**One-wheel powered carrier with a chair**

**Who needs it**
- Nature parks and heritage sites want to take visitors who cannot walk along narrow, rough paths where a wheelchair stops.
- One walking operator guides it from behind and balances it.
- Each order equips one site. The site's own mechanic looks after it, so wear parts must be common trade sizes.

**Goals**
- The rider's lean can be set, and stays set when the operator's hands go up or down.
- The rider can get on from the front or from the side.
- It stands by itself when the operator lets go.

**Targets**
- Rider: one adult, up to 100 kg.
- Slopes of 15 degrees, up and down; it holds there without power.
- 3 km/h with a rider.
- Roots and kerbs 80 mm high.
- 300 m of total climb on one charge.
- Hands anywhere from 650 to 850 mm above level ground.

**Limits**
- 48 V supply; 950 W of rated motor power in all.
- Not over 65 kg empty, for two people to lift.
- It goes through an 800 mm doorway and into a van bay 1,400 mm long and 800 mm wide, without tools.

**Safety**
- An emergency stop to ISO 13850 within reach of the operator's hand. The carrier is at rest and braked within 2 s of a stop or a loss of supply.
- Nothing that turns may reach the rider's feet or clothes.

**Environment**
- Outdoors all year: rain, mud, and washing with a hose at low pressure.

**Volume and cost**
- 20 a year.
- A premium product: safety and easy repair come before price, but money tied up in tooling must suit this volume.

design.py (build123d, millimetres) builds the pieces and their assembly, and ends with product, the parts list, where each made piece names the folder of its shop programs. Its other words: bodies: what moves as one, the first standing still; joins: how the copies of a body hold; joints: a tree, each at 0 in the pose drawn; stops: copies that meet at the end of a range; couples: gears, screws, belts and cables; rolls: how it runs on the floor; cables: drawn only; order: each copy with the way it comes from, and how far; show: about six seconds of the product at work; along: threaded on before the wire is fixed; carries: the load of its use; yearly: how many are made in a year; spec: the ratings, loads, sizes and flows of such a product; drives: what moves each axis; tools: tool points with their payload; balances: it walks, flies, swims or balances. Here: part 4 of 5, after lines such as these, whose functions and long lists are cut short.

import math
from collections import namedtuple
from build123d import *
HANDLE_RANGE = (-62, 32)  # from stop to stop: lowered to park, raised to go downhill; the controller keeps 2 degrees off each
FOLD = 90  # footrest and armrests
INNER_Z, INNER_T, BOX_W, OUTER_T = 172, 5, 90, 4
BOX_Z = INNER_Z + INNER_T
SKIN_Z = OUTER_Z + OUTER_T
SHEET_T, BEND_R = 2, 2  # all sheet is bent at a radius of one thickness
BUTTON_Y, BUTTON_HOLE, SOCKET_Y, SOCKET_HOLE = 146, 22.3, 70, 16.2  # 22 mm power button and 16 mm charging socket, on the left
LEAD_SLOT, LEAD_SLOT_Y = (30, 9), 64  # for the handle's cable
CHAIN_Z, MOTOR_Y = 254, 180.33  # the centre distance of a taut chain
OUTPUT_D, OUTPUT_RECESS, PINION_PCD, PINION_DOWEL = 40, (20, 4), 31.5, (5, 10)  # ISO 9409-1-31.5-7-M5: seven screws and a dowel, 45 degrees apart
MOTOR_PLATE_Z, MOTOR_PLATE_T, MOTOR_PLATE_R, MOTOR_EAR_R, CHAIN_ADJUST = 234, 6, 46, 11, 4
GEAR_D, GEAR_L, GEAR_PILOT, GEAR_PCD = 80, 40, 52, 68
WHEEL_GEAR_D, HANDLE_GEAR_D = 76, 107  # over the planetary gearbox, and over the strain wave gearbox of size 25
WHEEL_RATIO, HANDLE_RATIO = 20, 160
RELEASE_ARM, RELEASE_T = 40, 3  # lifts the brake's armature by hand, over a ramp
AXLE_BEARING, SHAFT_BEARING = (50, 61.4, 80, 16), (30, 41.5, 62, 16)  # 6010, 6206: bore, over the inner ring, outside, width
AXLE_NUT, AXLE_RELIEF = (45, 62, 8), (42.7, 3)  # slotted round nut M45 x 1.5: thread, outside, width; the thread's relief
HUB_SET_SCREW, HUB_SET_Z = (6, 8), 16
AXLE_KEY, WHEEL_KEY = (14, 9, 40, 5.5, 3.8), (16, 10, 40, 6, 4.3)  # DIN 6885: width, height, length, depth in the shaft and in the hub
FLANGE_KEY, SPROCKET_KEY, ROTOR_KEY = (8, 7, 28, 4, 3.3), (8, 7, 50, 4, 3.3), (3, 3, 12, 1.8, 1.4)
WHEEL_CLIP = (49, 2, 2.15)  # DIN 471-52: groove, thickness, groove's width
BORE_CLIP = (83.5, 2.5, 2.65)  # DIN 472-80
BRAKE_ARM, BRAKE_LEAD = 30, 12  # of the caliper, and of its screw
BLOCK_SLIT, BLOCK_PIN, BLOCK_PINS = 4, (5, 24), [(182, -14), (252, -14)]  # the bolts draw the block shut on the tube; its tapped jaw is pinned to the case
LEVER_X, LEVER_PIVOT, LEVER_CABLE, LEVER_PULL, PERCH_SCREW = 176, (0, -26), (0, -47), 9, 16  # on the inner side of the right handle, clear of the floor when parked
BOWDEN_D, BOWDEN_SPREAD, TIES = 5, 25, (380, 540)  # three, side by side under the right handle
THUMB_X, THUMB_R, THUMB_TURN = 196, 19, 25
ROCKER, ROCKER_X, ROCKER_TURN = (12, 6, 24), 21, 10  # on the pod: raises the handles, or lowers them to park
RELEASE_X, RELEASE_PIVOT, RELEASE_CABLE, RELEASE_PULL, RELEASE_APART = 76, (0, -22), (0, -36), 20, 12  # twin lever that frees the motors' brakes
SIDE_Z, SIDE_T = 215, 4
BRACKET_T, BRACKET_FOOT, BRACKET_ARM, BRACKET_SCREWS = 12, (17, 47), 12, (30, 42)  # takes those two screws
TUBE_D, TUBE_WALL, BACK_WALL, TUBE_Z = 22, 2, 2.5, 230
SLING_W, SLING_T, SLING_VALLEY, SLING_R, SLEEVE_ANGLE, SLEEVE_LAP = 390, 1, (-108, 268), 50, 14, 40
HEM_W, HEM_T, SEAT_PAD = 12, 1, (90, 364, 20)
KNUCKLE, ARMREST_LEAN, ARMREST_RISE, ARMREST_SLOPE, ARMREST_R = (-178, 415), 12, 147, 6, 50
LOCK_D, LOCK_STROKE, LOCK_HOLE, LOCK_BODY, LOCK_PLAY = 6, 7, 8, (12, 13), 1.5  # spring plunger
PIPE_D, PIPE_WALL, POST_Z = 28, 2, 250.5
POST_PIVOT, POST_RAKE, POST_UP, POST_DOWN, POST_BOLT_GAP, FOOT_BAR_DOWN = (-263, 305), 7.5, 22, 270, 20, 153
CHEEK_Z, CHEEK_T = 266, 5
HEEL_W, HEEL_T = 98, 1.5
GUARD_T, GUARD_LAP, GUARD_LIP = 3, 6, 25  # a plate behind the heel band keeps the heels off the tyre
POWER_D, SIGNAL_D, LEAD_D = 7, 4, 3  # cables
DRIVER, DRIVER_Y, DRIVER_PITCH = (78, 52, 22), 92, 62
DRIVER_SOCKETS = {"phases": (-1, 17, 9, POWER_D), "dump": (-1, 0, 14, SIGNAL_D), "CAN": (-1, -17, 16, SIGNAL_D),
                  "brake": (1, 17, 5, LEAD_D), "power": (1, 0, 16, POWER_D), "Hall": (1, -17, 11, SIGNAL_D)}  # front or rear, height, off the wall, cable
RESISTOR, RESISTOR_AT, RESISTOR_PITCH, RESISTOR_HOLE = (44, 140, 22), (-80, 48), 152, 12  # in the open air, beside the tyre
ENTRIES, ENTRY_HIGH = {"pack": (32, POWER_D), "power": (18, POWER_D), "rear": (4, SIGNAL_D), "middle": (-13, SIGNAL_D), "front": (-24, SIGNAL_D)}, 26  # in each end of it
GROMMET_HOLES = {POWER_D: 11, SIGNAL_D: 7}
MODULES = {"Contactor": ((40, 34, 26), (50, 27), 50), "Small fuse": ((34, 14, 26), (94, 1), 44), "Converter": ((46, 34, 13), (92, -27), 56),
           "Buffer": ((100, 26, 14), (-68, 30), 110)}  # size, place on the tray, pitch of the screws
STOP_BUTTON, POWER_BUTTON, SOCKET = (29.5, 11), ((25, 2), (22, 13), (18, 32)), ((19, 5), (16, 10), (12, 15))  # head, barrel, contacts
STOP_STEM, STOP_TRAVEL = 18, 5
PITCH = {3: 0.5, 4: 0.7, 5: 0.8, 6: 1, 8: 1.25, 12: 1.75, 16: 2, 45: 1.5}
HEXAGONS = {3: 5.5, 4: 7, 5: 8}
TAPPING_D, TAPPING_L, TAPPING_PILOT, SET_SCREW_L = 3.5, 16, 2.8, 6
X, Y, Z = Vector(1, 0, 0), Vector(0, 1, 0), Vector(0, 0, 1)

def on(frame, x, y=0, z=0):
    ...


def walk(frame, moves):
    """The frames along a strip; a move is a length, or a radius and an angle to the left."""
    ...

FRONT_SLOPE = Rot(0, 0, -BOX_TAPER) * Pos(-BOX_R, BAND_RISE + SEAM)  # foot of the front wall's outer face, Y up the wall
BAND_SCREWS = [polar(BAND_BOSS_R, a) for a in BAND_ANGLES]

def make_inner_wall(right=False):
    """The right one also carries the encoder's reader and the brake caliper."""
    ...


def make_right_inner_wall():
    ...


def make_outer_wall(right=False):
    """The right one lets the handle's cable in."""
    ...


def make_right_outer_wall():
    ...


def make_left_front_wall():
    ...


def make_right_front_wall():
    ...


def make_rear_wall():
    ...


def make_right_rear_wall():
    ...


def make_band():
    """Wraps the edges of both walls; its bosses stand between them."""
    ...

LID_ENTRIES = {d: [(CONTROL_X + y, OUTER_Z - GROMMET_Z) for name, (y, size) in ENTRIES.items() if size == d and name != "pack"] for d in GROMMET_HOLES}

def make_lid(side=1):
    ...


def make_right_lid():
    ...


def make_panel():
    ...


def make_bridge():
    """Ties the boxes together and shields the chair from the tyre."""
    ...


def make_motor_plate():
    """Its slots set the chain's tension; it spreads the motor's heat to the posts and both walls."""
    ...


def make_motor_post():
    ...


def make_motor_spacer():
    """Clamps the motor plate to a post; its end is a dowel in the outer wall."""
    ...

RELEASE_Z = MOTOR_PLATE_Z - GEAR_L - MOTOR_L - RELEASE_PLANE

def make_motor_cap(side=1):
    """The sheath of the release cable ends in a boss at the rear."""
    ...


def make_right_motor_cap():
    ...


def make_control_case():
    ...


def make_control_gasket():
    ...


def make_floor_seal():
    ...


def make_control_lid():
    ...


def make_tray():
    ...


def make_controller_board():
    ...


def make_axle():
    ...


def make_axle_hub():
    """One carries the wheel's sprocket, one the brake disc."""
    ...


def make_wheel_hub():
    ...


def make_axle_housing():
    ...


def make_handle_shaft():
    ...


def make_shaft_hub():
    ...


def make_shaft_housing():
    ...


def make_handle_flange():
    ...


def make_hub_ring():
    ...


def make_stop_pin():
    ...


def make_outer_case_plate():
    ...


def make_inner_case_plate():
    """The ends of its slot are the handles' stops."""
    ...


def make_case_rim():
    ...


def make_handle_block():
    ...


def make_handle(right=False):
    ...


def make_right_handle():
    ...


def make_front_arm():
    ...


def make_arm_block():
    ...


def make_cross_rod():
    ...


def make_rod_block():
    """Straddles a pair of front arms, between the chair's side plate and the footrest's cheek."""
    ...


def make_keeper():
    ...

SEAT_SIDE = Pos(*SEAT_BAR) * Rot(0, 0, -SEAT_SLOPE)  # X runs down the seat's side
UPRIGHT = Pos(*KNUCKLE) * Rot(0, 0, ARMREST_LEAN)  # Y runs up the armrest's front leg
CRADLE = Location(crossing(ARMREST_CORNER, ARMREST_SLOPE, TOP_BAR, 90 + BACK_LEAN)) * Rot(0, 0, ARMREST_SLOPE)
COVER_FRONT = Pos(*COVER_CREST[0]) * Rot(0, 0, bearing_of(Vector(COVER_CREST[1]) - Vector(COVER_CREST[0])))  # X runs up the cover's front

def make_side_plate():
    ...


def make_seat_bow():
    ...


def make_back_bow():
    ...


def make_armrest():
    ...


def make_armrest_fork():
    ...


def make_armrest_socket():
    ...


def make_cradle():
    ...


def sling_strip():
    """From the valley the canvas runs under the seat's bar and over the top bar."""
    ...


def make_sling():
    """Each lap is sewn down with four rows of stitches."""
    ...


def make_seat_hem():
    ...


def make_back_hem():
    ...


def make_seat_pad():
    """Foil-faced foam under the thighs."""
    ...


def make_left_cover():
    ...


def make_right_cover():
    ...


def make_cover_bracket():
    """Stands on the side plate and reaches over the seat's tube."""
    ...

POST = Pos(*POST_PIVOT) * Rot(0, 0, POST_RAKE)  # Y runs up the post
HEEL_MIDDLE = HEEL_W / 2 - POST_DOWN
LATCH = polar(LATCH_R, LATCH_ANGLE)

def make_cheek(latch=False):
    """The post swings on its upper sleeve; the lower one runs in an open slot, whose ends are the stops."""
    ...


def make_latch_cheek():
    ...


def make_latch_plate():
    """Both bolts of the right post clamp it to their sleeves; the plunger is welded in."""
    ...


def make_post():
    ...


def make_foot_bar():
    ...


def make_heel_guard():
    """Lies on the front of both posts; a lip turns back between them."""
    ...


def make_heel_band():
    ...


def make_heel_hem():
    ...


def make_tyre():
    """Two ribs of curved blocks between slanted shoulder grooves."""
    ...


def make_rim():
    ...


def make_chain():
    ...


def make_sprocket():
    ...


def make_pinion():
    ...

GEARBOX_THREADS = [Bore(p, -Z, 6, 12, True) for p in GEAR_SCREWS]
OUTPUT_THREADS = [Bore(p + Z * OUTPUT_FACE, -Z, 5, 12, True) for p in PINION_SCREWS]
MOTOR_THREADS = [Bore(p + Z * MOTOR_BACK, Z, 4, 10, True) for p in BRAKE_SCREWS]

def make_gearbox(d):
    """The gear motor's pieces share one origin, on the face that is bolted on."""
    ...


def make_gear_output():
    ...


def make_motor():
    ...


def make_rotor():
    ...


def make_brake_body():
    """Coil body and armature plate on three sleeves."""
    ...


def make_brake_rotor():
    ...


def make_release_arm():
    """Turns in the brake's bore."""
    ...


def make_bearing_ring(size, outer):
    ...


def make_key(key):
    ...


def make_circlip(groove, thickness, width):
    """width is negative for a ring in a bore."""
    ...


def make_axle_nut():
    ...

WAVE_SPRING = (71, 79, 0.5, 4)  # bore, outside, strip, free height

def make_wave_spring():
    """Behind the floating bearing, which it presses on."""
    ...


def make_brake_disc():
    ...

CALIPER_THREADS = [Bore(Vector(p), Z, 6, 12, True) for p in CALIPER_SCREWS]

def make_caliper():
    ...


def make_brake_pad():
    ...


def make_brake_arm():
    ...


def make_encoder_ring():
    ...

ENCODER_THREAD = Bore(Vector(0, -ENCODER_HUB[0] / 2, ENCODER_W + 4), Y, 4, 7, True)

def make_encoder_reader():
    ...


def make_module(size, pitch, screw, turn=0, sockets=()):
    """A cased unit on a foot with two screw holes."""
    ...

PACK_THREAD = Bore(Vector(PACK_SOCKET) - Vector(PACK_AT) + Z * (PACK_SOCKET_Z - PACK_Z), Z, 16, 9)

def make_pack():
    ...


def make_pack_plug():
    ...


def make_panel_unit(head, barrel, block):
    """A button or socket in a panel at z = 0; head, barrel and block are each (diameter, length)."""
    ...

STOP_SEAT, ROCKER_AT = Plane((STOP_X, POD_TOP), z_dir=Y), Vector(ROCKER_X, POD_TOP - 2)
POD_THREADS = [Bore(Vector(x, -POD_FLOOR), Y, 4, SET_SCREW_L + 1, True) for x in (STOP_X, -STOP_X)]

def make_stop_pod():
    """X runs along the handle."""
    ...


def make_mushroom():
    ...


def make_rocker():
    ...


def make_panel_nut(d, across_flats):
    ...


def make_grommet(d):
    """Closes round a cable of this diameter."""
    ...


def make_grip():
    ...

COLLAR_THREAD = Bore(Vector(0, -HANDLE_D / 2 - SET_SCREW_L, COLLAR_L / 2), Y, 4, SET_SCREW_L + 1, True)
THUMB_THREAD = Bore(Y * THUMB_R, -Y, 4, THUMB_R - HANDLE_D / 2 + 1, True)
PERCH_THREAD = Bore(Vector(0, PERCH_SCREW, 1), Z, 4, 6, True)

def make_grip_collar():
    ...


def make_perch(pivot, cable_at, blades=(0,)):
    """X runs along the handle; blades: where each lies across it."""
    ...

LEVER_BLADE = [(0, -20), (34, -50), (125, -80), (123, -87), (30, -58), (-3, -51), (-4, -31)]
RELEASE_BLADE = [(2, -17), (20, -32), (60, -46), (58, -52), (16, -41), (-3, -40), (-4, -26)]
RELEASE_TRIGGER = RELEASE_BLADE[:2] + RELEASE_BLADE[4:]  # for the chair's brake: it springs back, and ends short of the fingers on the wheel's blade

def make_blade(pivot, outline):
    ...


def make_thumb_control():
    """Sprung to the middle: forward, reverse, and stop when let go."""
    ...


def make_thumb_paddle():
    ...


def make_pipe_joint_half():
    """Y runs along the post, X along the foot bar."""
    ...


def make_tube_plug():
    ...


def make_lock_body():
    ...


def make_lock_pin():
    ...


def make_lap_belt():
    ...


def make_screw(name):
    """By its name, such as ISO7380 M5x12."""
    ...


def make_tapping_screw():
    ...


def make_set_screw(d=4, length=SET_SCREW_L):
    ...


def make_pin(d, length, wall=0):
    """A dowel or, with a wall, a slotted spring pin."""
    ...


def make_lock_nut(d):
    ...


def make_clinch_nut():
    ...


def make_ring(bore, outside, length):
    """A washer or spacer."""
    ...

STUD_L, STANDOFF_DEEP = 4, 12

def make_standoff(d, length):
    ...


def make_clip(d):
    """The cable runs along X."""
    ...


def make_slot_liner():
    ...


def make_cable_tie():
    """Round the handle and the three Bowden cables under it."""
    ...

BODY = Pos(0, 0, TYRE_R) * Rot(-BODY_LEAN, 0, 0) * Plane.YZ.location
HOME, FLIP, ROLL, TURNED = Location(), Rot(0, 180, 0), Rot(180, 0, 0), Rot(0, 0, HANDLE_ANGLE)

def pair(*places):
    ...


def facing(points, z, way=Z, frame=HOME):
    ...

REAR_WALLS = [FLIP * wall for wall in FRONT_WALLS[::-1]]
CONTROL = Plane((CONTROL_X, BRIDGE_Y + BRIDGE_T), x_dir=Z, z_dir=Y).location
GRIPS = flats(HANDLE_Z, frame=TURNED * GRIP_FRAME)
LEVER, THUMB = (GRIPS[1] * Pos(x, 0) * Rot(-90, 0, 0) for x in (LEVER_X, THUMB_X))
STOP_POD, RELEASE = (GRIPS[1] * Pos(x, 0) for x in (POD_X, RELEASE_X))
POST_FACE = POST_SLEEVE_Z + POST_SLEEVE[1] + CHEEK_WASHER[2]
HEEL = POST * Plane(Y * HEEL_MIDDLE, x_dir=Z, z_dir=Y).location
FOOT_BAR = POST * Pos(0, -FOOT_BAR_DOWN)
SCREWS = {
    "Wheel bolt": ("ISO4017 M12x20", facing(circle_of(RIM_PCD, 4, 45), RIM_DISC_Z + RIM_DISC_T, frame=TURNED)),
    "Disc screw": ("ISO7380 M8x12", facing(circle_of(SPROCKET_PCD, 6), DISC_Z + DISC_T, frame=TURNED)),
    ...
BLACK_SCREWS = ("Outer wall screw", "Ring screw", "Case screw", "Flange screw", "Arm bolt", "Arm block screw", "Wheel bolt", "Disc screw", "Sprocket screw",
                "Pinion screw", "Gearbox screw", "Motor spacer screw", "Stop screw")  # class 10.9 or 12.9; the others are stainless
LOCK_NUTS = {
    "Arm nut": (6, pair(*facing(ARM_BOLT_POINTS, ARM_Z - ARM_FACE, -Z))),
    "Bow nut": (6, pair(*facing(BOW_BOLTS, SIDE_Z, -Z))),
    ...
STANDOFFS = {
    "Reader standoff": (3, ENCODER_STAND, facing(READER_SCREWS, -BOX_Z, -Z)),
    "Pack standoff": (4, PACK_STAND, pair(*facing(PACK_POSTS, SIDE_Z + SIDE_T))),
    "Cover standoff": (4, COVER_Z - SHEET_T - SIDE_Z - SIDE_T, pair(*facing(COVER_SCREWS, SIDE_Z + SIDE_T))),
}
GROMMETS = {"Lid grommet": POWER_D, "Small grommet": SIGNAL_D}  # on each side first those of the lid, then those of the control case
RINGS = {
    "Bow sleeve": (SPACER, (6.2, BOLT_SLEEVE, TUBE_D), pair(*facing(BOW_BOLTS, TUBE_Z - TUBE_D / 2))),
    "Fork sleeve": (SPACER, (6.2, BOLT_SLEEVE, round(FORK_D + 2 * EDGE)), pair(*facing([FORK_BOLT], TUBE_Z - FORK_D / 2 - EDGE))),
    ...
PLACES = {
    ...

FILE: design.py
    "Seat pad": [walk(*sling_strip())[2] * Plane((SEAT_PAD[0] / 2, -SLING_T / 2), x_dir=X, z_dir=-Y).location],
    "Cover bracket": [COVER_FRONT * Pos(0, -SHEET_T - BRACKET_T / 2, side * (SIDE_Z + SIDE_T)) * Rot(90 * side, 0, 0) * Pos(0, 0, -BRACKET_T / 2) for side in (1, -1)],
    "Cheek": [Pos(0, 0, CHEEK_Z)],
    "Latch cheek": [Pos(0, 0, -CHEEK_Z - CHEEK_T)],
    "Latch plate": [POST * Pos(0, 0, -POST_FACE)],
    **dict.fromkeys(("Latch body", "Latch pin"), facing([LATCH], -POST_FACE, -Z, POST)),
    "Post": [POST * side * Pos(0, 0, POST_Z) for side in (HOME, FLIP)],
    "Tube plug": pair(*facing([(0, POST_UP)], POST_Z, Y, POST), *facing([(0, -POST_DOWN)], POST_Z, -Y, POST)),
    "Foot bar": [FOOT_BAR],
    "Pipe joint half": [FOOT_BAR * Plane(Z * side * POST_Z, x_dir=-Z * side, z_dir=way).location for side in (1, -1) for way in (X, -X)],
    "Inner band screw": pair(*facing(BAND_SCREWS, INNER_Z, -Z)),
    "Outer band screw": pair(*facing(BAND_SCREWS, SKIN_Z)),
    "Heel band": [HEEL],
    "Heel hem": [HEEL * Pos(0, 0, (HEM_W - HEEL_W) / 2)],
    "Heel guard": [POST * Plane((-PIPE_D / 2 - GUARD_T, HEEL_MIDDLE), x_dir=-Z, z_dir=X).location],
}


def copies(name, piece):
    return [BODY * place * piece for place in PLACES[name]]


def fasteners(name):
    if name in SCREWS:
        return copies(name, make_screw(SCREWS[name][0]))
    if name in RINGS:
        return copies(name, make_ring(*RINGS[name][1]))
    return copies(name, make_lock_nut(LOCK_NUTS[name][0]) if name in LOCK_NUTS else make_standoff(*STANDOFFS[name][:2]))


if __name__ == "__main__":
    assembly = Compound(children=[
        *copies("Left inner wall", make_inner_wall()),  # Left inner wall
        *copies("Tyre", make_tyre()),  # Tyre
        *copies("Rim", make_rim()),  # Rim
        *copies("Axle", make_axle()),  # Axle
        *copies("Handle shaft", make_handle_shaft()),  # Handle shaft
        *copies("Seat bow", make_seat_bow()),  # Seat bow
        *copies("Back bow", make_back_bow()),  # Back bow
        *copies("Sling", make_sling()),  # Sling
        *copies("Seat hem", make_seat_hem()),  # Seat hem
        *copies("Back hem", make_back_hem()),  # Back hem
        *copies("Seat pad", make_seat_pad()),  # Seat pad
        *copies("Lap belt", make_lap_belt()),  # Lap belt
        *copies("Wheel gearbox", make_gearbox(WHEEL_GEAR_D)),  # Wheel gearbox
        *copies("Wheel gear output", make_gear_output()),  # Wheel gear output
        *copies("Wheel motor", make_motor()),  # Wheel motor
        *copies("Wheel rotor", make_rotor()),  # Wheel rotor
        *copies("Handle gearbox", make_gearbox(HANDLE_GEAR_D)),  # Handle gearbox
        *copies("Handle gear output", make_gear_output()),  # Handle gear output
        *copies("Handle motor", make_motor()),  # Handle motor
        *copies("Handle rotor", make_rotor()),  # Handle rotor
        *copies("Axle bearing inner", make_bearing_ring(AXLE_BEARING, False)),  # Axle bearing inner
        *copies("Axle bearing outer", make_bearing_ring(AXLE_BEARING, True)),  # Axle bearing outer
        *copies("Shaft bearing inner", make_bearing_ring(SHAFT_BEARING, False)),  # Shaft bearing inner
        *copies("Shaft bearing outer", make_bearing_ring(SHAFT_BEARING, True)),  # Shaft bearing outer
        *copies("Case rim", make_case_rim()),  # Case rim
        *copies("Handle block", make_handle_block()),  # Handle block
        *copies("Armrest fork", make_armrest_fork()),  # Armrest fork
        *copies("Armrest socket", make_armrest_socket()),  # Armrest socket
        *copies("Lever perch", make_perch(LEVER_PIVOT, LEVER_CABLE)),  # Lever perch
        *copies("Lever blade", make_blade(LEVER_PIVOT, LEVER_BLADE)),  # Lever blade
        *copies("Release perch", make_perch(RELEASE_PIVOT, RELEASE_CABLE, (RELEASE_APART / 2, -RELEASE_APART / 2))),  # Release perch
        *copies("Release blade", make_blade(RELEASE_PIVOT, RELEASE_BLADE)),  # Release blade
        *copies("Release trigger", make_blade(RELEASE_PIVOT, RELEASE_TRIGGER)),  # Release trigger
        *copies("Thumb control", make_thumb_control()),  # Thumb control
        *copies("Thumb paddle", make_thumb_paddle()),  # Thumb paddle
        *copies("Wheel hub", make_wheel_hub()),  # Wheel hub
        *copies("Axle hub", make_axle_hub()),  # Axle hub

        *copies("Hub set screw", make_set_screw(*HUB_SET_SCREW)),  # Hub set screw
        *copies("Axle key", make_key(AXLE_KEY)),  # Axle key
        *copies("Wheel key", make_key(WHEEL_KEY)),  # Wheel key
        *copies("Axle nut", make_axle_nut()),  # Axle nut
        *copies("Wave spring", make_wave_spring()),  # Wave spring
        *copies("Wheel clip", make_circlip(*WHEEL_CLIP[:2], 5)),  # Wheel clip
        *copies("Bore clip", make_circlip(*BORE_CLIP[:2], -6)),  # Bore clip
        *copies("Brake disc", make_brake_disc()),  # Brake disc
        *copies("Caliper", make_caliper()),  # Caliper
        *copies("Brake pad", make_brake_pad()),  # Brake pad
        *copies("Brake arm", make_brake_arm()),  # Brake arm
        *copies("Axle housing", make_axle_housing()),  # Axle housing
        *copies("Sprocket", make_sprocket()),  # Sprocket
        *copies("Pinion", make_pinion()),  # Pinion
        *copies("Pinion dowel", make_pin(*PINION_DOWEL)),  # Pinion dowel
        *copies("Chain", make_chain()),  # Chain
        *copies("Rotor key", make_key(ROTOR_KEY)),  # Rotor key
        *copies("Brake body", make_brake_body()),  # Brake body
        *copies("Brake rotor", make_brake_rotor()),  # Brake rotor
        *copies("Release arm", make_release_arm()),  # Release arm
        *copies("Motor plate", make_motor_plate()),  # Motor plate
        *copies("Motor post", make_motor_post()),  # Motor post
        *copies("Motor spacer", make_motor_spacer()),  # Motor spacer
        *copies("Motor cap", make_motor_cap()),  # Motor cap
        *copies("Right motor cap", make_right_motor_cap()),  # Right motor cap
        *copies("Right inner wall", make_right_inner_wall()),  # Right inner wall
        *copies("Left outer wall", make_outer_wall()),  # Left outer wall
        *copies("Right outer wall", make_right_outer_wall()),  # Right outer wall
        *copies("Slot liner", make_slot_liner()),  # Slot liner
        *copies("Lead clip", make_clip(SIGNAL_D)),  # Lead clip
        *copies("Bowden clip", make_clip(BOWDEN_D)),  # Bowden clip
        *copies("Cable tie", make_cable_tie()),  # Cable tie
        *copies("Left front wall", make_left_front_wall()),  # Left front wall
        *copies("Right front wall", make_right_front_wall()),  # Right front wall
        *copies("Rear wall", make_rear_wall()),  # Rear wall
        *copies("Right rear wall", make_right_rear_wall()),  # Right rear wall
        *copies("Stop pin", make_stop_pin()),  # Stop pin
        *copies("Band", make_band()),  # Band
        *copies("Lid", make_lid()),  # Lid
        *copies("Right lid", make_right_lid()),  # Right lid
        *copies("Lid grommet", make_grommet(POWER_D)),  # Lid grommet
        *copies("Small grommet", make_grommet(SIGNAL_D)),  # Small grommet
        *copies("Panel", make_panel()),  # Panel
        *copies("Bridge", make_bridge()),  # Bridge
        *copies("Clinch nut", make_clinch_nut()),  # Clinch nut
        *copies("Driver", make_module(DRIVER, DRIVER_PITCH, 4, 90, DRIVER_SOCKETS.values())),  # Driver
        *copies("Dump resistor", make_module(RESISTOR, RESISTOR_PITCH, 4, 90)),  # Dump resistor
        *copies("Control case", make_control_case()),  # Control case
        *copies("Floor seal", make_floor_seal()),  # Floor seal
        *copies("Control gasket", make_control_gasket()),  # Control gasket
        *copies("Control lid", make_control_lid()),  # Control lid
        *copies("Control lid screw", make_tapping_screw()),  # Control lid screw
        *copies("Tray", make_tray()),  # Tray
        *copies("Contactor", make_module(*MODULES["Contactor"][::2], 3)),  # Contactor
        *copies("Small fuse", make_module(*MODULES["Small fuse"][::2], 3)),  # Small fuse
        *copies("Converter", make_module(*MODULES["Converter"][::2], 3)),  # Converter
        *copies("Buffer", make_module(*MODULES["Buffer"][::2], 3)),  # Buffer
        *copies("Controller board", make_controller_board()),  # Controller board
        *copies("Stop button", make_stop_pod()),  # Stop button
        *copies("Stop button head", make_mushroom()),  # Stop button head
        *copies("Lean rocker", make_rocker()),  # Lean rocker
        *copies("Pod set screw", make_set_screw()),  # Pod set screw
        *copies("Power button", make_panel_unit(*POWER_BUTTON)),  # Power button
        *copies("Power button nut", make_panel_nut(22, 26)),  # Power button nut
        *copies("Socket", make_panel_unit(*SOCKET)),  # Socket
        *copies("Socket nut", make_panel_nut(16, 19)),  # Socket nut
        *copies("Shaft hub", make_shaft_hub()),  # Shaft hub
        *copies("Flange key", make_key(FLANGE_KEY)),  # Flange key
        *copies("Sprocket key", make_key(SPROCKET_KEY)),  # Sprocket key
        *copies("Encoder ring", make_encoder_ring()),  # Encoder ring
        *copies("Encoder set screw", make_set_screw()),  # Encoder set screw
        *copies("Encoder reader", make_encoder_reader()),  # Encoder reader
        *copies("Shaft housing", make_shaft_housing()),  # Shaft housing
        *copies("Handle flange", make_handle_flange()),  # Handle flange
        *copies("Hub ring", make_hub_ring()),  # Hub ring
        *copies("Block pin", make_pin(*BLOCK_PIN, 1)),  # Block pin
        *copies("Outer case plate", make_outer_case_plate()),  # Outer case plate
        *copies("Inner case plate", make_inner_case_plate()),  # Inner case plate
        *copies("Left handle", make_handle()),  # Left handle
        *copies("Right handle", make_right_handle()),  # Right handle
        *copies("Grip", make_grip()),  # Grip
        *copies("Grip collar", make_grip_collar()),  # Grip collar
        *copies("Collar set screw", make_set_screw()),  # Collar set screw
        *copies("Thumb set screw", make_set_screw()),  # Thumb set screw
        *copies("Arm block", make_arm_block()),  # Arm block
        *copies("Front arm", make_front_arm()),  # Front arm
        *copies("Cross rod", make_cross_rod()),  # Cross rod
        *copies("Side plate", make_side_plate()),  # Side plate
        *copies("Rod block", make_rod_block()),  # Rod block
        *copies("Keeper", make_keeper()),  # Keeper
        *copies("Armrest", make_armrest()),  # Armrest
        *copies("Cradle", make_cradle()),  # Cradle
        *copies("Lock body", make_lock_body()),  # Lock body
        *copies("Lock pin", make_lock_pin()),  # Lock pin
        *copies("Left cover", make_left_cover()),  # Left cover
        *copies("Right cover", make_right_cover()),  # Right cover
        *copies("Battery pack", make_pack()),  # Battery pack
        *copies("Pack plug", make_pack_plug()),  # Pack plug
        *copies("Cover bracket", make_cover_bracket()),  # Cover bracket
        *copies("Cheek", make_cheek()),  # Cheek
        *copies("Latch cheek", make_latch_cheek()),  # Latch cheek
        *copies("Latch plate", make_latch_plate()),  # Latch plate
        *copies("Latch body", make_lock_body()),  # Latch body
        *copies("Latch pin", make_lock_pin()),  # Latch pin
        *copies("Post", make_post()),  # Post
        *copies("Tube plug", make_tube_plug()),  # Tube plug
        *copies("Foot bar", make_foot_bar()),  # Foot bar
        *copies("Pipe joint half", make_pipe_joint_half()),  # Pipe joint half
        *copies("Inner band screw", make_tapping_screw()),  # Inner band screw
        *copies("Outer band screw", make_tapping_screw()),  # Outer band screw
        *copies("Heel band", make_heel_band()),  # Heel band
        *copies("Heel hem", make_heel_hem()),  # Heel hem
        *copies("Heel guard", make_heel_guard()),  # Heel guard
        *fasteners("Wheel bolt"),  # Wheel bolt
        *fasteners("Disc screw"),  # Disc screw
        *fasteners("Sprocket screw"),  # Sprocket screw
        *fasteners("Pinion screw"),  # Pinion screw
        *fasteners("Gearbox screw"),  # Gearbox screw
        *fasteners("Brake screw"),  # Brake screw
        *fasteners("Motor post screw"),  # Motor post screw
        *fasteners("Motor spacer screw"),  # Motor spacer screw
        *fasteners("Motor cap screw"),  # Motor cap screw
        *fasteners("Axle housing screw"),  # Axle housing screw
        *fasteners("Shaft housing screw"),  # Shaft housing screw
        *fasteners("Inner wall screw"),  # Inner wall screw
        *fasteners("Outer wall screw"),  # Outer wall screw
        *fasteners("Lid screw"),  # Lid screw
        *fasteners("Panel screw"),  # Panel screw
        *fasteners("Bridge screw"),  # Bridge screw
        *fasteners("Caliper screw"),  # Caliper screw
        *fasteners("Driver screw"),  # Driver screw
        *fasteners("Clip screw"),  # Clip screw
        *fasteners("Resistor screw"),  # Resistor screw
        *fasteners("Tray screw"),  # Tray screw
        *fasteners("Module screw"),  # Module screw
        *fasteners("Board screw"),  # Board screw
        *fasteners("Reader screw"),  # Reader screw
        *fasteners("Shaft bolt"),  # Shaft bolt
        *fasteners("Flange screw"),  # Flange screw
        *fasteners("Ring screw"),  # Ring screw
        *fasteners("Case screw"),  # Case screw
        *fasteners("Handle screw"),  # Handle screw
        *fasteners("Lever screw"),  # Lever screw
        *fasteners("Arm block screw"),  # Arm block screw
        *fasteners("Arm bolt"),  # Arm bolt
        *fasteners("Rod screw"),  # Rod screw
        *fasteners("Rod block screw"),  # Rod block screw
        *fasteners("Cheek screw"),  # Cheek screw
        *fasteners("Keeper screw"),  # Keeper screw
        *fasteners("Bow bolt"),  # Bow bolt
        *fasteners("Fork bolt"),  # Fork bolt
        *fasteners("Knuckle bolt"),  # Knuckle bolt
        *fasteners("Pinch bolt"),  # Pinch bolt
        *fasteners("Cradle bolt"),  # Cradle bolt
        *fasteners("Pack screw"),  # Pack screw
        *fasteners("Cover screw"),  # Cover screw
        *fasteners("Post bolt"),  # Post bolt
        *fasteners("Joint bolt"),  # Joint bolt
        *fasteners("Stop screw"),  # Stop screw
        *fasteners("Bracket screw"),  # Bracket screw
        *fasteners("Heel screw"),  # Heel screw
        *fasteners("Belt bolt"),  # Belt bolt
        *fasteners("Belt nut"),  # Belt nut
        *fasteners("Arm nut"),  # Arm nut
        *fasteners("Bow nut"),  # Bow nut
        *fasteners("Fork nut"),  # Fork nut
        *fasteners("Knuckle nut"),  # Knuckle nut
        *fasteners("Pinch nut"),  # Pinch nut
        *fasteners("Cradle nut"),  # Cradle nut
        *fasteners("Post nut"),  # Post nut
        *fasteners("Joint nut"),  # Joint nut
        *fasteners("Reader standoff"),  # Reader standoff
        *fasteners("Pack standoff"),  # Pack standoff
        *fasteners("Cover standoff"),  # Cover standoff
        *fasteners("Bow sleeve"),  # Bow sleeve
        *fasteners("Fork sleeve"),  # Fork sleeve
        *fasteners("Knuckle sleeve"),  # Knuckle sleeve
        *fasteners("Cradle sleeve"),  # Cradle sleeve
        *fasteners("Post sleeve"),  # Post sleeve
        *fasteners("Rod collar"),  # Rod collar
        *fasteners("Post washer"),  # Post washer
        *fasteners("Cheek washer"),  # Cheek washer
        *fasteners("Heel washer"),  # Heel washer
        *fasteners("Board spacer"),  # Board spacer
        *fasteners("Caliper shim"),  # Caliper shim
        *fasteners("Shaft shim"),  # Shaft shim
        *fasteners("Support ring"),  # Support ring
        *fasteners("Shaft washer"),  # Shaft washer
    ])


# ---- The product
def every(*names):
    return [f"{name}-{k + 1}" for name in names for k in range(len(PLACES[name]))]


def of_side(side, *names):
    """side: 0 left, 1 right."""
    return [copy for name in names for copy in every(name)[side * len(PLACES[name]) // 2:(side + 1) * len(PLACES[name]) // 2]]


def spot(point, frame=HOME):
    return list(on(BODY * frame, *Vector(point)))


def heading(way, frame=HOME):
    return list(Vector(spot(way, frame)) - Vector(spot((0, 0), frame)))


def thread(d, start, end, male=False, pitch=None):
    return {"male": male, "d": d, "pitch": pitch or PITCH[d], "from": list(start), "to": list(end)}


def threads(bores):
    return [thread(hole.d, hole.at, hole.at + hole.along * hole.depth) for hole in bores]


def made(material, finish, *names):
    return {name: {"folder": name.lower().replace(" ", "_"), "material": material, "finish": finish} for name in names}


def bought(what, material, finish, grams, **more):
    return {"bought": what, "material": material, "finish": finish, "grams": grams, **more}


def bought_ring(what, bore, outside, length):
    material, finish, density = ("PA6", "white plastic", 1.1) if "nylon" in what else ("spring steel" if "ring" in what else "stainless steel 304", "steel", 7.9)
    return bought(f"{what} {bore} x {outside} x {length}", material, finish, round(density * math.pi / 4 * (outside ** 2 - bore ** 2) * length / 1000, 1))


RED, WHITE, BRIGHT = "#d63410 paint", "#f2f1ec plastic", "polished aluminium"
WHEEL_GEAR_MOTOR = "flat brushless gear motor 48 V 750 W 3000 rpm with Hall sensors, encoder and thermistor, planetary gearbox 20 to 1, 80 mm"
HANDLE_GEAR_MOTOR = "flat brushless gear motor 48 V 200 W 3000 rpm with Hall sensors, strain wave gearbox size 25, 160 to 1, 107 mm"
TYRE = "tubeless wheel 205/50-10 on aluminium rim 10 x 7, 4 x 101.6"
BRAKE_NAME = "spring-applied brake 2 N m with hand release, 24 V 15 W, bore 10, 76 x 32"
RELEASE_NAME = "twin cable lever for 19 mm bar: a blade with a latch, and a trigger that springs back"
CALIPER_NAME = f"cable disc brake caliper with a lead screw of {BRAKE_LEAD} mm, 51 mm mount"
STOP_NAME = "sealed switch pod for 19 mm bar: latching mushroom emergency stop, 2 NC, 24 V 3 A, and a rocker sprung to the middle"
PIECES = {
    **made("aluminium 6061-T6", RED, "Left inner wall", "Right inner wall", "Left outer wall", "Right outer wall", "Left front wall", "Right front wall", "Rear wall",
           "Right rear wall", "Outer case plate", "Inner case plate", "Front arm", "Side plate", "Rod block", "Keeper", "Cheek", "Latch cheek", "Post", "Foot bar"),
    **made("aluminium 5052-H32", RED, "Lid", "Right lid", "Panel", "Bridge", "Left cover", "Right cover", "Control lid"),
    **made("aluminium 5052-H32", "black paint", "Heel guard"),
    **made("aluminium 6061-T6", "aluminium", "Motor plate", "Cover bracket", "Tray", "Axle housing", "Shaft housing", "Hub ring", "Handle block", "Arm block"),
    **made("aluminium 7075-T6", "black anodised", "Axle"),
    **made("aluminium 7075-T6", "aluminium", "Axle hub", "Wheel hub", "Motor post", "Motor spacer"),
    **made("aluminium 7075-T6", BRIGHT, "Cross rod"),
    **made("alloy steel 42CrMo4", "blackened steel", "Handle shaft"),
    **made("alloy steel 42CrMo4", "dark zinc steel", "Handle flange"),
    **made("alloy steel 42CrMo4", "chrome", "Left handle", "Right handle", "Back bow"),
    **made("steel C45", "dark zinc steel", "Shaft hub", "Stop pin"),
    **made("structural steel S355", "chrome", "Seat bow", "Armrest"),
    **made("stainless steel 304", "polished stainless steel", "Cradle", "Latch plate"),
    **made("PA12", WHITE, "Band", "Case rim"),
    **made("aluminium A356", "#b4b6b6 paint", "Armrest fork", "Armrest socket"),
    **made("PA12", "black plastic", "Motor cap", "Right motor cap", "Control case"),
    **made("fabric", "#f1ecdc fabric", "Sling", "Seat hem", "Back hem"),
    **made("fabric", "black fabric", "Heel band", "Heel hem"),
    **made("foam", "black rubber", "Control gasket", "Floor seal"),
    **made("foam", "#b9b8b0 plastic", "Seat pad"),
    **made("FR4", "green", "Controller board"),
    "Tyre": bought(TYRE, "rubber NR", "black rubber", 4500),
    "Rim": bought(TYRE, "aluminium A356", BRIGHT, 2400),
    **{f"{axis} {part}": bought(name, material, finish, grams, threads=threads(holes))
       for axis, name, case in (("Wheel", WHEEL_GEAR_MOTOR, 950), ("Handle", HANDLE_GEAR_MOTOR, 1700))
       for part, material, finish, grams, holes in (("gearbox", "steel", "aluminium", case, GEARBOX_THREADS), ("gear output", "steel", "steel", 430, OUTPUT_THREADS),
                                                    ("motor", "steel", "black paint", 780, MOTOR_THREADS), ("rotor", "steel", "steel", 480, []))},
    "Brake body": bought(BRAKE_NAME, "mild steel S235", "zinc steel", 600),
    "Release arm": bought(BRAKE_NAME, "mild steel S235", "zinc steel", 40),
    "Brake rotor": bought(BRAKE_NAME, "steel hub, aluminium disc with linings", "black linings", 53),
    "Chain": bought("roller chain ISO 606 08B-1, 60 links with a connecting link", "steel", "grey steel", 533),
    "Sprocket": bought("plate sprocket 08B-1, 45 teeth, finished bore 62, six holes on 80", "steel C45", "steel", 960),
    "Pinion": bought("flange sprocket 08B-1, 15 teeth, with spigot, for ISO 9409-1-31.5-7-M5", "steel C45", "steel", 145),
    "Pinion dowel": {"bought": "ISO2338 {}x{}".format(*PINION_DOWEL)},
    "Block pin": bought("slotted spring pin ISO 8752 {} x {}, heavy duty".format(*BLOCK_PIN), "spring steel", "blackened steel", 2.2),
    "Axle bearing inner": bought("ball bearing 6010-2RS, 50 x 80 x 16", "bearing steel 100Cr6", "steel", 90),
    "Axle bearing outer": bought("ball bearing 6010-2RS, 50 x 80 x 16", "bearing steel 100Cr6", "steel", 170),
    "Shaft bearing inner": bought("ball bearing 6206-2RS, 30 x 62 x 16", "bearing steel 100Cr6", "steel", 60),
    "Shaft bearing outer": bought("ball bearing 6206-2RS, 30 x 62 x 16", "bearing steel 100Cr6", "steel", 140),
    **{name: bought("parallel key DIN6885 A {} x {} x {}, {}".format(*key[:3], steel), steel, "steel", round(math.prod(key[:3]) * 0.0074))
       for name, key, steel in (("Axle key", AXLE_KEY, "steel C45"), ("Flange key", FLANGE_KEY, "alloy steel 42CrMo4"), ("Sprocket key", SPROCKET_KEY, "alloy steel 42CrMo4"),
                                ("Wheel key", WHEEL_KEY, "steel C45"), ("Rotor key", ROTOR_KEY, "steel C45"))},
    "Axle nut": bought("self-locking slotted round nut M45 x 1.5, 62 x 8", "steel C45", "blackened steel", 85, threads=[thread(AXLE_NUT[0], Z * 0, Z * AXLE_NUT[2])]),
    "Wave spring": bought("wave washer for an 80 mm bearing, {} x {} x {}, free height {}".format(*WAVE_SPRING), "spring steel", "blackened steel", 4, flexible=True),
    "Wheel clip": bought("shaft circlip DIN 471 52 x 2, groove 49 x 2.15", "spring steel", "blackened steel", 11, flexible=True),
    "Bore clip": bought("bore circlip DIN 472 80 x 2.5, groove 83.5 x 2.65", "spring steel", "blackened steel", 22, flexible=True),
    "Brake disc": bought("brake disc 160 x 2, bore 62, six holes on 80", "stainless steel 420", "steel", 230),
    "Brake arm": bought(CALIPER_NAME, "steel", "zinc steel", 25),
    "Caliper": bought(CALIPER_NAME, "aluminium", "black paint", 140, threads=threads(CALIPER_THREADS)),
    "Brake pad": bought(CALIPER_NAME, "sintered steel", "grey steel", 8),
    "Lever perch": bought("brake lever for 19 mm bar", "aluminium", "black paint", 45, threads=threads([PERCH_THREAD])),
    "Lever blade": bought("brake lever for 19 mm bar", "aluminium", "aluminium", 40),
    "Release perch": bought(RELEASE_NAME, "aluminium", "black paint", 50, threads=threads([PERCH_THREAD])),
    "Release blade": bought(RELEASE_NAME, "aluminium", "yellow paint", 16),
    "Release trigger": bought(RELEASE_NAME, "aluminium", "yellow paint", 9),
    "Thumb control": bought("Hall thumb control 5 V, sprung to the middle, for 19 mm bar", "PA6", "black plastic", 20, threads=threads([THUMB_THREAD])),
    "Thumb paddle": bought("Hall thumb control 5 V, sprung to the middle, for 19 mm bar", "PA6", "black plastic", 8),
    "Grip": bought("rubber grip for 19 mm bar", "TPE", "black rubber", 55),
    "Grip collar": bought("grip collar 19 x 31 x 12, tapped M4", "aluminium", "#8a1414 paint", 14, threads=threads([COLLAR_THREAD])),
    "Encoder ring": bought("magnetic encoder ring and reader 81, bore 50, absolute 18 bit", "mild steel S235", "blackened steel", 310, threads=threads([ENCODER_THREAD])),
    "Encoder reader": bought("magnetic encoder ring and reader 81, bore 50, absolute 18 bit", "zinc", "zinc", 32),
    **{f"{name} set screw": {"bought": f"ISO4026 M4x{SET_SCREW_L}"} for name in ("Encoder", "Collar", "Thumb", "Pod")},
    "Hub set screw": {"bought": "ISO4026 M{}x{}".format(*HUB_SET_SCREW)},
    "Clinch nut": {"bought": "CLINCH M5"},
    "Driver": bought("potted brushless servo driver 48 V, 25 A, 50 A peak, CAN, with brake chopper, quick-stop input and sealed keyed plugs", "aluminium", "blue paint", 150),
    "Dump resistor": bought("aluminium-cased braking resistor 4.7 ohm 200 W, IP65, with thermal switch", "aluminium", "black anodised", 270),
    "Buffer": bought("capacitor buffer module 24 V, 0.5 F, with charge limiter", "PC-ABS V0", "black plastic", 50),
    "Contactor": bought("DC contactor 60 V 80 A with precharge, coil 24 V 3 W", "PBT-GF30 V0", "black plastic", 95),
    "Small fuse": bought("fuse holder with mini blade fuse 58 V 5 A", "PA6-GF30 V0", "black plastic", 10),
    "Converter": bought("DC converter 48 V to 24 V 60 W", "aluminium", "aluminium", 60),
    "Battery pack": bought("lithium pack 13S1P 21700, 48 V 5 Ah, 30 A, with protection board, thermistor, 20 A fuse and socket", "PC-ABS V0", "black plastic", 1130,
                           threads=[thread(PACK_THREAD.d, PACK_THREAD.at, PACK_THREAD.at + Z * PACK_THREAD.depth, pitch=1)]),
    "Pack plug": bought("keyed right-angle power plug with screw coupling, 2 poles, 60 V 30 A, IP67", "PA6-GF30 V0", "black plastic", 18,
                        threads=[thread(PACK_THREAD.d, Z * 0, Z * (1 - PACK_THREAD.depth), True, 1)]),
    "Stop button": bought(STOP_NAME, "PA6", "yellow plastic", 95, threads=threads(POD_THREADS)),
    "Stop button head": bought(STOP_NAME, "PA6", "red plastic", 14),
    "Lean rocker": bought(STOP_NAME, "PA6", "black plastic", 2),
    "Power button": bought("stainless latching power switch for a 22 mm hole, 60 V 5 A", "stainless steel 304", "steel", 30, threads=[thread(22, -Z * 13, -Z, True, 1)]),
    "Power button nut": bought("stainless latching power switch for a 22 mm hole, 60 V 5 A", "stainless steel 304", "steel", 5,
        threads=[thread(22, Z * 0, Z * 4, pitch=1)]),
    "Socket": bought("sealed charging socket for a 16 mm hole, 3 recessed female contacts, with cap, 60 V 5 A", "zinc", "nickel", 10, threads=[thread(16, -Z * 10, -Z, True, 1)]),
    "Socket nut": bought("sealed charging socket for a 16 mm hole, 3 recessed female contacts, with cap, 60 V 5 A", "zinc", "nickel", 3, threads=[thread(16, Z * 0, Z * 4, pitch=1)]),
    **{name: bought(f"slit sealing grommet, hole {GROMMET_HOLES[d]}, cable {d}, groove {SHEET_T}", "rubber EPDM", "black rubber", round(d / 11, 1), flexible=True)
       for name, d in GROMMETS.items()},
    "Lap belt": bought("wheelchair lap belt 38 x 1100 with buckle and steel end plates", "fabric", "black fabric", 160),
    "Pipe joint half": bought("half of a pressed T pipe clamp for 28 mm pipe", "steel DC01", "chrome", 58),
    "Tube plug": bought("round tube plug for 28 x 2 tube", "LDPE", "grey plastic", 2, flexible=True),
    "Slot liner": bought("oval blind grommet, pierced by its cable, for a slot {} x {}".format(*LEAD_SLOT), "rubber EPDM", "black rubber", 1, flexible=True),
    "Lead clip": bought("nylon cable clip for a 4 mm cable, screwed on", "PA6", "black plastic", 0.3),
    "Bowden clip": bought("nylon cable clip for a 5 mm cable, screwed on", "PA6", "black plastic", 0.3),
    "Cable tie": bought("cable tie 3.6 x 140", "PA6", "black plastic", 0.5, flexible=True),
    **{name: bought("weld-in spring plunger with knob, pin 6, stroke 7", "stainless steel 304", "steel", grams)
       for name, grams in (("Lock body", 5), ("Lock pin", 10), ("Latch body", 5), ("Latch pin", 10))},
    **{name: bought_ring(what, *size) for name, (what, size, _) in RINGS.items()},
    **{name: {"bought": f"TAPPING {TAPPING_D}x{TAPPING_L}", "finish": "blackened steel"} for name in ("Inner band screw", "Outer band screw", "Control lid screw")},
    **{name: {"bought": kind, "finish": "blackened steel" if name in BLACK_SCREWS else "stainless steel"} for name, (kind, _) in SCREWS.items()},
    **{name: {"bought": f"ISO7040 M{d}"} for name, (d, _) in LOCK_NUTS.items()},
    **{name: bought(f"hexagon standoff M{d} x {length}, male-female, brass", "brass C360", "brass", round(0.006 * length * HEXAGONS[d] ** 2),
                    threads=[thread(d, Z * 0, -Z * STUD_L, True), thread(d, Z * length, Z * (length - STANDOFF_DEEP))]) for name, (d, length, _) in STANDOFFS.items()},
}

BODIES = {
    "body": [],
    "wheel": every("Tyre", "Rim", "Axle", "Axle key", "Wheel key", "Wheel hub", "Wheel bolt", "Wheel clip", "Axle nut", "Axle hub", "Hub set screw", "Brake disc",
                   "Disc screw", "Axle bearing inner") + of_side(0, "Sprocket", "Sprocket screw"),
    "handles": every("Handle shaft", "Shaft hub", "Sprocket key", "Flange key", "Encoder ring", "Encoder set screw", "Shaft bearing inner", "Handle flange",
                     "Support ring", "Shaft shim", "Shaft washer", "Shaft bolt", "Flange screw", "Hub ring", "Ring screw", "Outer case plate", "Inner case plate",
                     "Case rim", "Case screw", "Handle block", "Block pin", "Handle screw", "Left handle", "Right handle", "Grip", "Grip collar", "Collar set screw",
                     "Lever perch", "Release perch", "Lever screw", "Thumb control", "Thumb set screw", "Stop button", "Pod set screw", "Cable tie")
    + of_side(1, "Sprocket", "Sprocket screw") + ["Lead clip-1", "Clip screw-1"],
    "footrest": every("Post", "Post bolt", "Post nut", "Post sleeve", "Post washer", "Cheek washer", "Latch plate", "Latch body", "Tube plug", "Foot bar",
                      "Pipe joint half", "Joint bolt", "Joint nut", "Heel guard", "Heel band", "Heel hem", "Heel washer", "Heel screw"),
    "footrest pin": every("Latch pin"),
    "lean rocker": every("Lean rocker"),
    "thumb paddle": every("Thumb paddle"),
    "brake lever": every("Lever blade"),
    "brake arm": every("Brake arm"),
    "brake pad": every("Brake pad"),
    "stop button": every("Stop button head"),
}


def hinge(name, parent, child, point, **more):
    return {"name": name, "type": "hinge", "on": parent, "moves": child, "at": spot(point), "axis": heading(Z), **more}


CABLE_RATIO = math.dist(LEVER_PIVOT, LEVER_CABLE) / BRAKE_ARM
RELEASE_RATIO = math.dist(RELEASE_PIVOT, RELEASE_CABLE) / RELEASE_ARM
PAD_STROKE = LEVER_PULL * CABLE_RATIO * BRAKE_LEAD / 360
JOINTS = [
    hinge("wheel", "body", "wheel", (0, 0)),
    hinge("handles", "body", "handles", (0, 0), range=list(HANDLE_RANGE)),
    hinge("footrest", "body", "footrest", POST_PIVOT, range=[-FOLD, 0], after={"footrest pin": LOCK_STROKE}, holds_by="hand"),
    {"name": "footrest pin", "type": "slide", "on": "footrest", "moves": "footrest pin", "at": spot((0, 0), PLACES["Latch pin"][0]), "axis": heading(-Z),
     "range": [0, LOCK_STROKE], "holds_by": every("Latch pin", "Latch body")},
    hinge("lean rocker", "handles", "lean rocker", on(STOP_POD, *ROCKER_AT), axis=heading(X, STOP_POD), range=[-ROCKER_TURN, ROCKER_TURN], holds_by="hand"),
    hinge("brake lever", "handles", "brake lever", on(LEVER, *LEVER_PIVOT), axis=heading(Z, LEVER), range=[0, LEVER_PULL], holds_by="hand"),
    hinge("brake arm", "body", "brake arm", PLACES["Brake arm"][0].position, range=[0, LEVER_PULL * CABLE_RATIO]),
    hinge("thumb paddle", "handles", "thumb paddle", THUMB.position, axis=heading(X, THUMB), range=[-THUMB_TURN, THUMB_TURN], holds_by="hand"),
    {"name": "stop button", "type": "slide", "on": "handles", "moves": "stop button", "at": spot(STOP_SEAT.origin, STOP_POD),
     "axis": heading(-Y, STOP_POD), "range": [0, STOP_TRAVEL]},
    {"name": "brake pad", "type": "slide", "on": "body", "moves": "brake pad", "at": spot((0, 0), PLACES["Brake pad"][0]), "axis": heading(-Z), "range": [0, PAD_STROKE]},
]
STOPS = [*[{"joint": "footrest", "at": at, "between": ["Post sleeve-2", "Cheek-1"]} for at in (0, -FOLD)],
         *[{"joint": "handles", "at": at, "between": ["Inner case plate-1", "Stop pin-1"]} for at in HANDLE_RANGE],
         {"joint": "brake pad", "at": PAD_STROKE, "between": ["Brake pad-1", "Brake disc-1"]}]
COUPLES = [{"follows": "brake arm", "drive": "brake lever", "ratio": CABLE_RATIO, "cable": True},
           {"follows": "brake pad", "drive": "brake arm", "ratio": BRAKE_LEAD / 360, "between": ["Brake pad-1", "Brake arm-1"], "unit": True}]
JOINS = [["Wheel hub-1", "Axle-1", "press"], ["Axle bearing inner-2", "Axle-1", "press"], ["Wheel clip-1", "Axle-1", "snap"], ["Bore clip-1", "Axle housing-1", "snap"],
         *[[perch, "Right handle-1", "clamp"] for perch in every("Lever perch", "Release perch")], *[[tie, "Right handle-1", "tie"] for tie in every("Cable tie")],
         ["Slot liner-1", "Right outer wall-1", "press"], *[[nut, "Bridge-1", "press"] for nut in every("Clinch nut")], ["Latch body-1", "Latch plate-1", "weld"],
         *[[tape, "Sling-1", "sew"] for tape in every("Seat hem", "Back hem")], ["Seat pad-1", "Sling-1", "glue"], ["Heel hem-1", "Heel band-1", "sew"]]
IN_LID = [[copy for name, d in GROMMETS.items() for copy in of_side(side, name)[:len(LID_ENTRIES[d])]] for side in (0, 1)]
IN_CASE = [copy for copy in every(*GROMMETS) if copy not in IN_LID[0] + IN_LID[1]]
JOINS += [[grommet, "Control case-1", "snap"] for grommet in IN_CASE]
for side, (hand, axis, joint, ratio, out) in enumerate((("Left", "Wheel", "wheel", WHEEL_RATIO, Z), ("Right", "Handle", "handles", -HANDLE_RATIO, -Z))):
    n, pinion, rotor, armrest, pin = side + 1, f"{axis.lower()} pinion", f"{axis.lower()} rotor", f"{hand.lower()} armrest", f"{hand.lower()} lock pin"
    BODIES |= {pinion: every(f"{axis} gear output") + of_side(side, "Pinion", "Pinion screw", "Pinion dowel"), rotor: every(f"{axis} rotor") + of_side(side, "Rotor key", "Brake rotor"),
               armrest: of_side(side, "Armrest", "Armrest socket", "Pinch bolt", "Pinch nut"), pin: of_side(side, "Lock pin")}
    JOINTS += [hinge(name, "body", name, Y * MOTOR_Y + out * z) for name, z in ((pinion, MOTOR_PLATE_Z), (rotor, MOTOR_PLATE_Z - GEAR_L))]
    JOINTS += [{"name": pin, "type": "slide", "on": "body", "moves": pin, "at": spot((0, 0), PLACES["Lock pin"][side]), "axis": heading(-out), "range": [0, LOCK_STROKE],
        "holds_by": of_side(side, "Lock pin", "Lock body")},
               hinge(armrest, "body", armrest, Vector(KNUCKLE) + out * TUBE_Z, range=[0, FOLD], after={pin: LOCK_STROKE}, holds_by="hand")]
    STOPS += [{"joint": armrest, "at": 0, "between": [f"Armrest-{n}", f"Cradle-{n}"]},
        {"joint": armrest, "at": FOLD, "between": [f"Armrest socket-{n}", f"Armrest fork-{n}"]}]
    COUPLES += [{"follows": pinion, "drive": joint, "between": [f"Pinion-{n}", f"Sprocket-{n}"], "belt": f"Chain-{n}"},
                {"follows": rotor, "drive": pinion, "ratio": ratio, "between": [f"{axis} rotor-1", f"{axis} gear output-1"], "unit": True}]
    lever, arm = f"{axis.lower()} release lever", f"{axis.lower()} release arm"
    blade, held = (("Release blade", every("Release blade", "Release perch")), ("Release trigger", "hand"))[side]
    BODIES |= {lever: every(blade), arm: of_side(side, "Release arm")}
    JOINTS += [hinge(lever, "handles", lever, on(PLACES[blade][0], *RELEASE_PIVOT), range=[0, RELEASE_PULL], holds_by=held),
               hinge(arm, "body", arm, Y * MOTOR_Y + out * RELEASE_Z, range=[0, RELEASE_PULL * RELEASE_RATIO])]
    COUPLES += [{"follows": arm, "drive": lever, "ratio": RELEASE_RATIO, "cable": True}]
    JOINS += [[f"Shaft bearing outer-{n}", f"Shaft housing-{n}", "press"],
              [f"Handle block-{n}", f"{hand} handle-1", "clamp"], *[[dowel, f"Handle block-{n}", "press"] for dowel in of_side(side, "Block pin")],
              [f"Grip-{n}", f"{hand} handle-1", "press"], [f"Lock body-{n}", f"Cradle-{n}", "weld"], [f"Armrest socket-{n}", f"Armrest-{n}", "clamp"],
              *[[plug, f"Post-{n}", "press"] for plug in of_side(side, "Tube plug")], *[[grommet, every("Lid", "Right lid")[side], "snap"] for grommet in IN_LID[side]],
              *[[half, pipe, "clamp"] for half in of_side(side, "Pipe joint half") for pipe in (f"Post-{n}", "Foot bar-1")]]


# ---- Order of assembly
def put(names, way=None, travel=100, frame=HOME, **more):
    return [{"put": names, **({"from": heading(way, frame), "travel": travel} if way else {}), **more}]


def along_own_axis(names, travel=60):
    """Screws, nuts and plugs: one step for each direction."""
    steps = {}
    for copy in names:
        name, _, number = copy.rpartition("-")
        steps.setdefault(tuple(round(v, 6) for v in heading(Z, PLACES[name][int(number) - 1])), []).append(copy)
    return [{"put": group, "from": list(way), "travel": travel} for way, group in steps.items()]


def built_aside(name, steps, way, travel, frame=HOME, **more):
    return [{"group": name, "steps": steps}] + put([f"@{name}"], way, travel, frame, **more)


def key_in(copy, out):
    return put([copy], path=[heading(X * 10, TURNED), heading(out * 150)])


def drive_box(side, hand, axis, out):
    """All that the inner wall carries."""
    def its(*names):
        return of_side(side, *names)

    def fastened(*names):
        return [step for name in names for step in along_own_axis(its(name))]

    housing = put(its("Axle housing")) + (put(every("Wave spring"), -out, 40) if side else
                                          put(its("Axle bearing inner", "Axle bearing outer"), -out, 40) + put(every("Bore clip"), -out, 30))
    controls = put(every("Rear wall")) + put(every("Power button", "Socket"), -Z, 60, REAR_WALLS[0]) + in_turn("Power button nut", "Socket nut")
    rear_wall = put(every("Right rear wall"), out) if side else built_aside("rear wall", controls, out, 100)
    drive = (put(its("Motor plate")) + put(every(*[f"{axis} {part}" for part in ("gearbox", "gear output", "motor", "rotor")]), -out, 30)
             + fastened("Gearbox screw", "Rotor key") + put(its("Brake body", "Brake rotor", "Release arm"), -out, 30) + fastened("Brake screw", "Pinion dowel")
             + put(its("Pinion"), out, 20) + fastened("Pinion screw"))
    reader = (in_turn("Reader standoff") + put(every("Encoder reader"), out) + in_turn("Reader screw")) * side
    return (put(every(f"{hand} inner wall")) + built_aside(f"{hand} axle housing", housing, out, 60) + fastened("Axle housing screw")
            + put(every(f"{hand} front wall"), out) + rear_wall + fastened("Inner wall screw", "Dump resistor", "Resistor screw", "Driver", "Driver screw") + reader
            + fastened("Motor post", "Motor post screw") + built_aside(f"{hand} drive", drive, out, 170) + fastened("Motor spacer", "Motor spacer screw")
            + put([every("Motor cap", "Right motor cap")[side]], -out, 60) + fastened("Motor cap screw"))


def box_closed(side, hand, out):
    def its(*names):
        return of_side(side, *names)

    outer = (put(every(f"{hand} outer wall")) + put(its("Shaft housing"), out, 20) + along_own_axis(its("Shaft housing screw"))
             + put(its("Shaft bearing inner", "Shaft bearing outer"), out, 30) + along_own_axis(its("Stop pin", "Stop screw"))
             + (along_own_axis(every("Slot liner"), 10) + clipped("Lead clip-2", 2)) * side)
    controls = (put(every("Release perch", "Release blade", "Release trigger"), X, 290, GRIPS[1]) + along_own_axis(["Lever screw-2"])
                + put(every("Stop button", "Stop button head", "Lean rocker"), X, 240, GRIPS[1]) + along_own_axis(every("Pod set screw"), 12)
                + put(every("Lever perch", "Lever blade"), X, 190, GRIPS[1]) + along_own_axis(["Lever screw-1"])
                + put(every("Thumb control", "Thumb paddle"), X, 150, GRIPS[1]) + in_turn("Thumb set screw") + put(every("Cable tie"), in_place="tied"))
    handle = put(its("Handle block")) + put(every(f"{hand} handle"), X, 130, TURNED) + along_own_axis(its("Handle screw"))
    case = (put(its("Inner case plate")) + clipped("Lead clip-1", 1) * side + built_aside(f"{hand} handle in its block", handle, out, 30)
            + along_own_axis(its("Block pin")) + put(its("Case rim", "Hub ring"), out, 40) + put(its("Outer case plate"), out, 20)
            + along_own_axis(its("Ring screw", "Case screw")) + put(its("Handle flange"), out, 40) + along_own_axis(its("Flange screw")) + controls * side
            + put(its("Grip collar"), X, 130, GRIPS[side]) + along_own_axis(its("Collar set screw"), 15) + put(its("Grip"), X, 130, GRIPS[side]))
    return (put(its("Chain"), in_place="threaded") + put(its("Band"), out, 110) + along_own_axis(its("Inner band screw"), 30)
            + built_aside(f"{hand} outer wall", outer, out, 80) + along_own_axis(its("Outer wall screw", "Outer band screw"))
            + built_aside(f"{hand} lid", put([every("Lid", "Right lid")[side]]) + along_own_axis(IN_LID[side], 10), Y, 60) + along_own_axis(its("Lid screw"))
            + put(its("Panel"), out) + along_own_axis(its("Panel screw")) + put(its("Arm block"), -X, 40, FRONT_SLOPE) + along_own_axis(its("Arm block screw"))
            + key_in(f"Flange key-{side + 1}", out) + built_aside(f"{hand} handle", case, out, 70) + along_own_axis(its("Shaft washer")) + along_own_axis(its("Shaft bolt")))


def clipped(clip, screw):
    return along_own_axis([clip], 20) + along_own_axis([f"Clip screw-{screw}"])


def in_turn(*names):
    return [step for name in names for step in along_own_axis(every(name))]


def from_both_sides(name, travel=100, way=Z):
    return put(of_side(0, name), way, travel) + put(of_side(1, name), -way, travel)


WHEEL_STEPS = (put(["Axle-1"]) + in_turn("Wheel key") + put(every("Wheel hub"), -Z, 240) + put(every("Wheel clip"), -Z, 190) + put(every("Rim", "Tyre"), Z, 400)
               + in_turn("Wheel bolt") + along_own_axis(["Axle key-2"], 30)
               + built_aside("disc", put(["Axle hub-2"]) + put(every("Brake disc"), Z, 20) + in_turn("Disc screw"), -Z, 90) + along_own_axis(["Hub set screw-2"], 15)
               + put(of_side(1, "Axle bearing inner", "Axle bearing outer"), -Z, 30))
TRAY_STEPS = put(every("Tray")) + in_turn(*MODULES, "Module screw", "Board spacer", "Controller board", "Board screw")
BRIDGE_STEPS = (put(every("Bridge")) + in_turn("Clinch nut") + clipped("Bowden clip-1", 3) + clipped("Bowden clip-2", 4) + in_turn("Floor seal")
                + built_aside("control case", put(every("Control case")) + along_own_axis(IN_CASE, 10), Y, 60) + built_aside("tray", TRAY_STEPS, Y, 60)
                + in_turn("Tray screw", "Control gasket", "Control lid", "Control lid screw"))

# The front arms hang loose on the front rod when the chair is set on the body, and are bolted to their blocks last.
CHAIR_STEPS = (put(every("Seat bow")) + put(every("Sling"), along="Seat bow-1") + put(every("Seat hem", "Back hem"), in_place="threaded")
               + put(every("Armrest fork"), X, 150, SEAT_SIDE) + in_turn("Fork sleeve", "Fork bolt", "Fork nut") + put(every("Back bow"), along="Sling-1")
               + in_turn("Bow sleeve", "Cradle sleeve") + put(every("Side plate"), -Y, 150) + in_turn("Bow bolt", "Bow nut") + from_both_sides("Cover bracket", 60)
               + along_own_axis(every("Bracket screw"), 15) + from_both_sides("Rod block", 60) + in_turn("Rod block screw") + put(every("Keeper"), -X, 60)
               + put(every("Cheek"), Z) + put(every("Latch cheek"), -Z) + put(every("Front arm"), -Y, 60) + put(["Cross rod-1"], Z, 560) + in_turn("Cheek screw", "Keeper screw")
               + [step for side in (0, 1) for step in built_aside(f"cradle {side + 1}", put(of_side(side, "Cradle"))
                                                                  + along_own_axis(of_side(side, "Lock body", "Lock pin"), 15), -X, 50, CRADLE)]
               + in_turn("Cradle bolt", "Cradle nut") + put(every("Lap belt"), Y, 120) + in_turn("Belt bolt", "Belt nut", "Seat pad"))
FOOTREST_STEPS = (put(every("Post", "Foot bar")) + in_turn("Tube plug", "Pipe joint half", "Joint bolt", "Joint nut") + put(every("Heel guard"), -X, 40, POST)
                  + built_aside("heel band", put(every("Heel band")) + put(every("Heel hem"), -Y, 20, POST), -Y, 120, POST) + in_turn("Heel washer", "Heel screw"))
ORDER = (
    WHEEL_STEPS + built_aside("left box", drive_box(0, "Left", "Wheel", Z), Z, 160) + built_aside("right box", drive_box(1, "Right", "Handle", -Z), -Z, 120)
    + put(every("Caliper shim"), X, 80) + put(every("Caliper", "Brake arm", "Brake pad"), X, 80) + in_turn("Caliper screw")
    + built_aside("bridge", BRIDGE_STEPS, Y, 100) + along_own_axis(every("Bridge screw"), 110) + key_in("Axle key-1", Z)
    + built_aside("wheel sprocket", put(["Axle hub-1"]) + put(["Sprocket-1"], Z, 20) + along_own_axis(of_side(0, "Sprocket screw")), Z, 80)
    + in_turn("Axle nut") + along_own_axis(["Hub set screw-1"], 15)
    + put(every("Handle shaft"), Z, 700) + along_own_axis(every("Support ring"), 120) + in_turn("Shaft shim") + key_in("Sprocket key-1", -Z)
    + built_aside("handle sprocket", put(every("Shaft hub")) + put(every("Encoder ring"), Z, 30) + in_turn("Encoder set screw") + put(["Sprocket-2"], -Z, 30)
                  + along_own_axis(of_side(1, "Sprocket screw")), -Z, 130)
    + box_closed(0, "Left", Z) + box_closed(1, "Right", -Z)
    + built_aside("chair", CHAIR_STEPS, Y, 150) + put(["Cross rod-2"], Z, 560) + in_turn("Arm bolt") + along_own_axis(every("Arm nut"), 30)
    + in_turn("Pack standoff", "Cover standoff") + from_both_sides("Battery pack") + in_turn("Pack screw") + along_own_axis(every("Pack plug"), 20)
    + [step for side, (hand, out) in enumerate((("Left", Z), ("Right", -Z))) for step in
       put(every(f"{hand} cover"), out, 70)
       + built_aside(f"{hand} armrest", put(of_side(side, "Armrest")) + put(of_side(side, "Armrest socket"), -Y, 40, UPRIGHT)
                     + along_own_axis(of_side(side, "Pinch bolt")) + along_own_axis(of_side(side, "Pinch nut")), Y, 40, UPRIGHT,
                     aside={f"Lock pin-{side + 1}": heading(-out * LOCK_STROKE)})]
    + in_turn("Cover screw", "Rod collar", "Rod screw", "Knuckle sleeve", "Knuckle bolt", "Knuckle nut")
    + built_aside("footrest", FOOTREST_STEPS, -X, 80, POST) + put(every("Post washer"), -X, 40, POST) + in_turn("Post sleeve", "Cheek washer")
    + built_aside("latch", put(every("Latch plate")) + along_own_axis(every("Latch body", "Latch pin"), 15), -Z, 20)
    + in_turn("Post bolt") + along_own_axis(every("Post nut"), 15)
)


# ---- Cables
def cable(d, corners, bodies=(), finish="black rubber"):
    """Straight runs between corners, with bends of three diameters. The first corners may lie on other bodies."""
    points, bodies = [Vector(p) for p in corners], [*bodies, *["body"] * len(corners)]
    ways = [(b - a).normalized() for a, b in zip(points, points[1:])]
    through = [(bodies[0], points[0], ways[0])]
    for body, corner, a, b in zip(bodies[1:], points[1:], ways, ways[1:]):
        reach = 3.1 * d * math.tan(math.radians(a.get_angle(b)) / 2)
        through += [(body, corner - a * reach, a), (body, corner + b * reach, b)][:2 if reach > 0.01 else 1]
    through.append((bodies[len(points) - 1], points[-1], ways[-1]))
    return {"d": d, "finish": finish, "through": [[body, spot(point), heading(way)] for body, point, way in through]}


def spliced(first, second):
    """One cable, with a free bow between its two runs."""
    return {**first, "through": first["through"] + second["through"]}


def mirrored(side, corners):
    return [Vector(p) - Z * (1 - side) * Vector(p).Z for p in corners]


ARCH_Y, ATTIC_Y, MOTOR_LEAD_Z, MIDDLE_Z = 290, 241, BOX_Z + DRIVER_SOCKETS["phases"][2], BOX_Z + BOX_W / 2  # over the lid; under it
POWER_BACK, SOCKET_BACK = (on(REAR_WALLS[0], 0, y, unit[2][1]) for y, unit in ((BUTTON_Y, POWER_BUTTON), (SOCKET_Y, SOCKET)))
LOW_RUN = 15  # over the floor of the control case


def in_the_case(*corners):
    return [on(CONTROL, *(*p, ENTRY_HIGH)[:3]) for p in corners]


def end_of(module, end):
    size, at, _ = MODULES[module]
    return at[0] + end * size[0] / 2
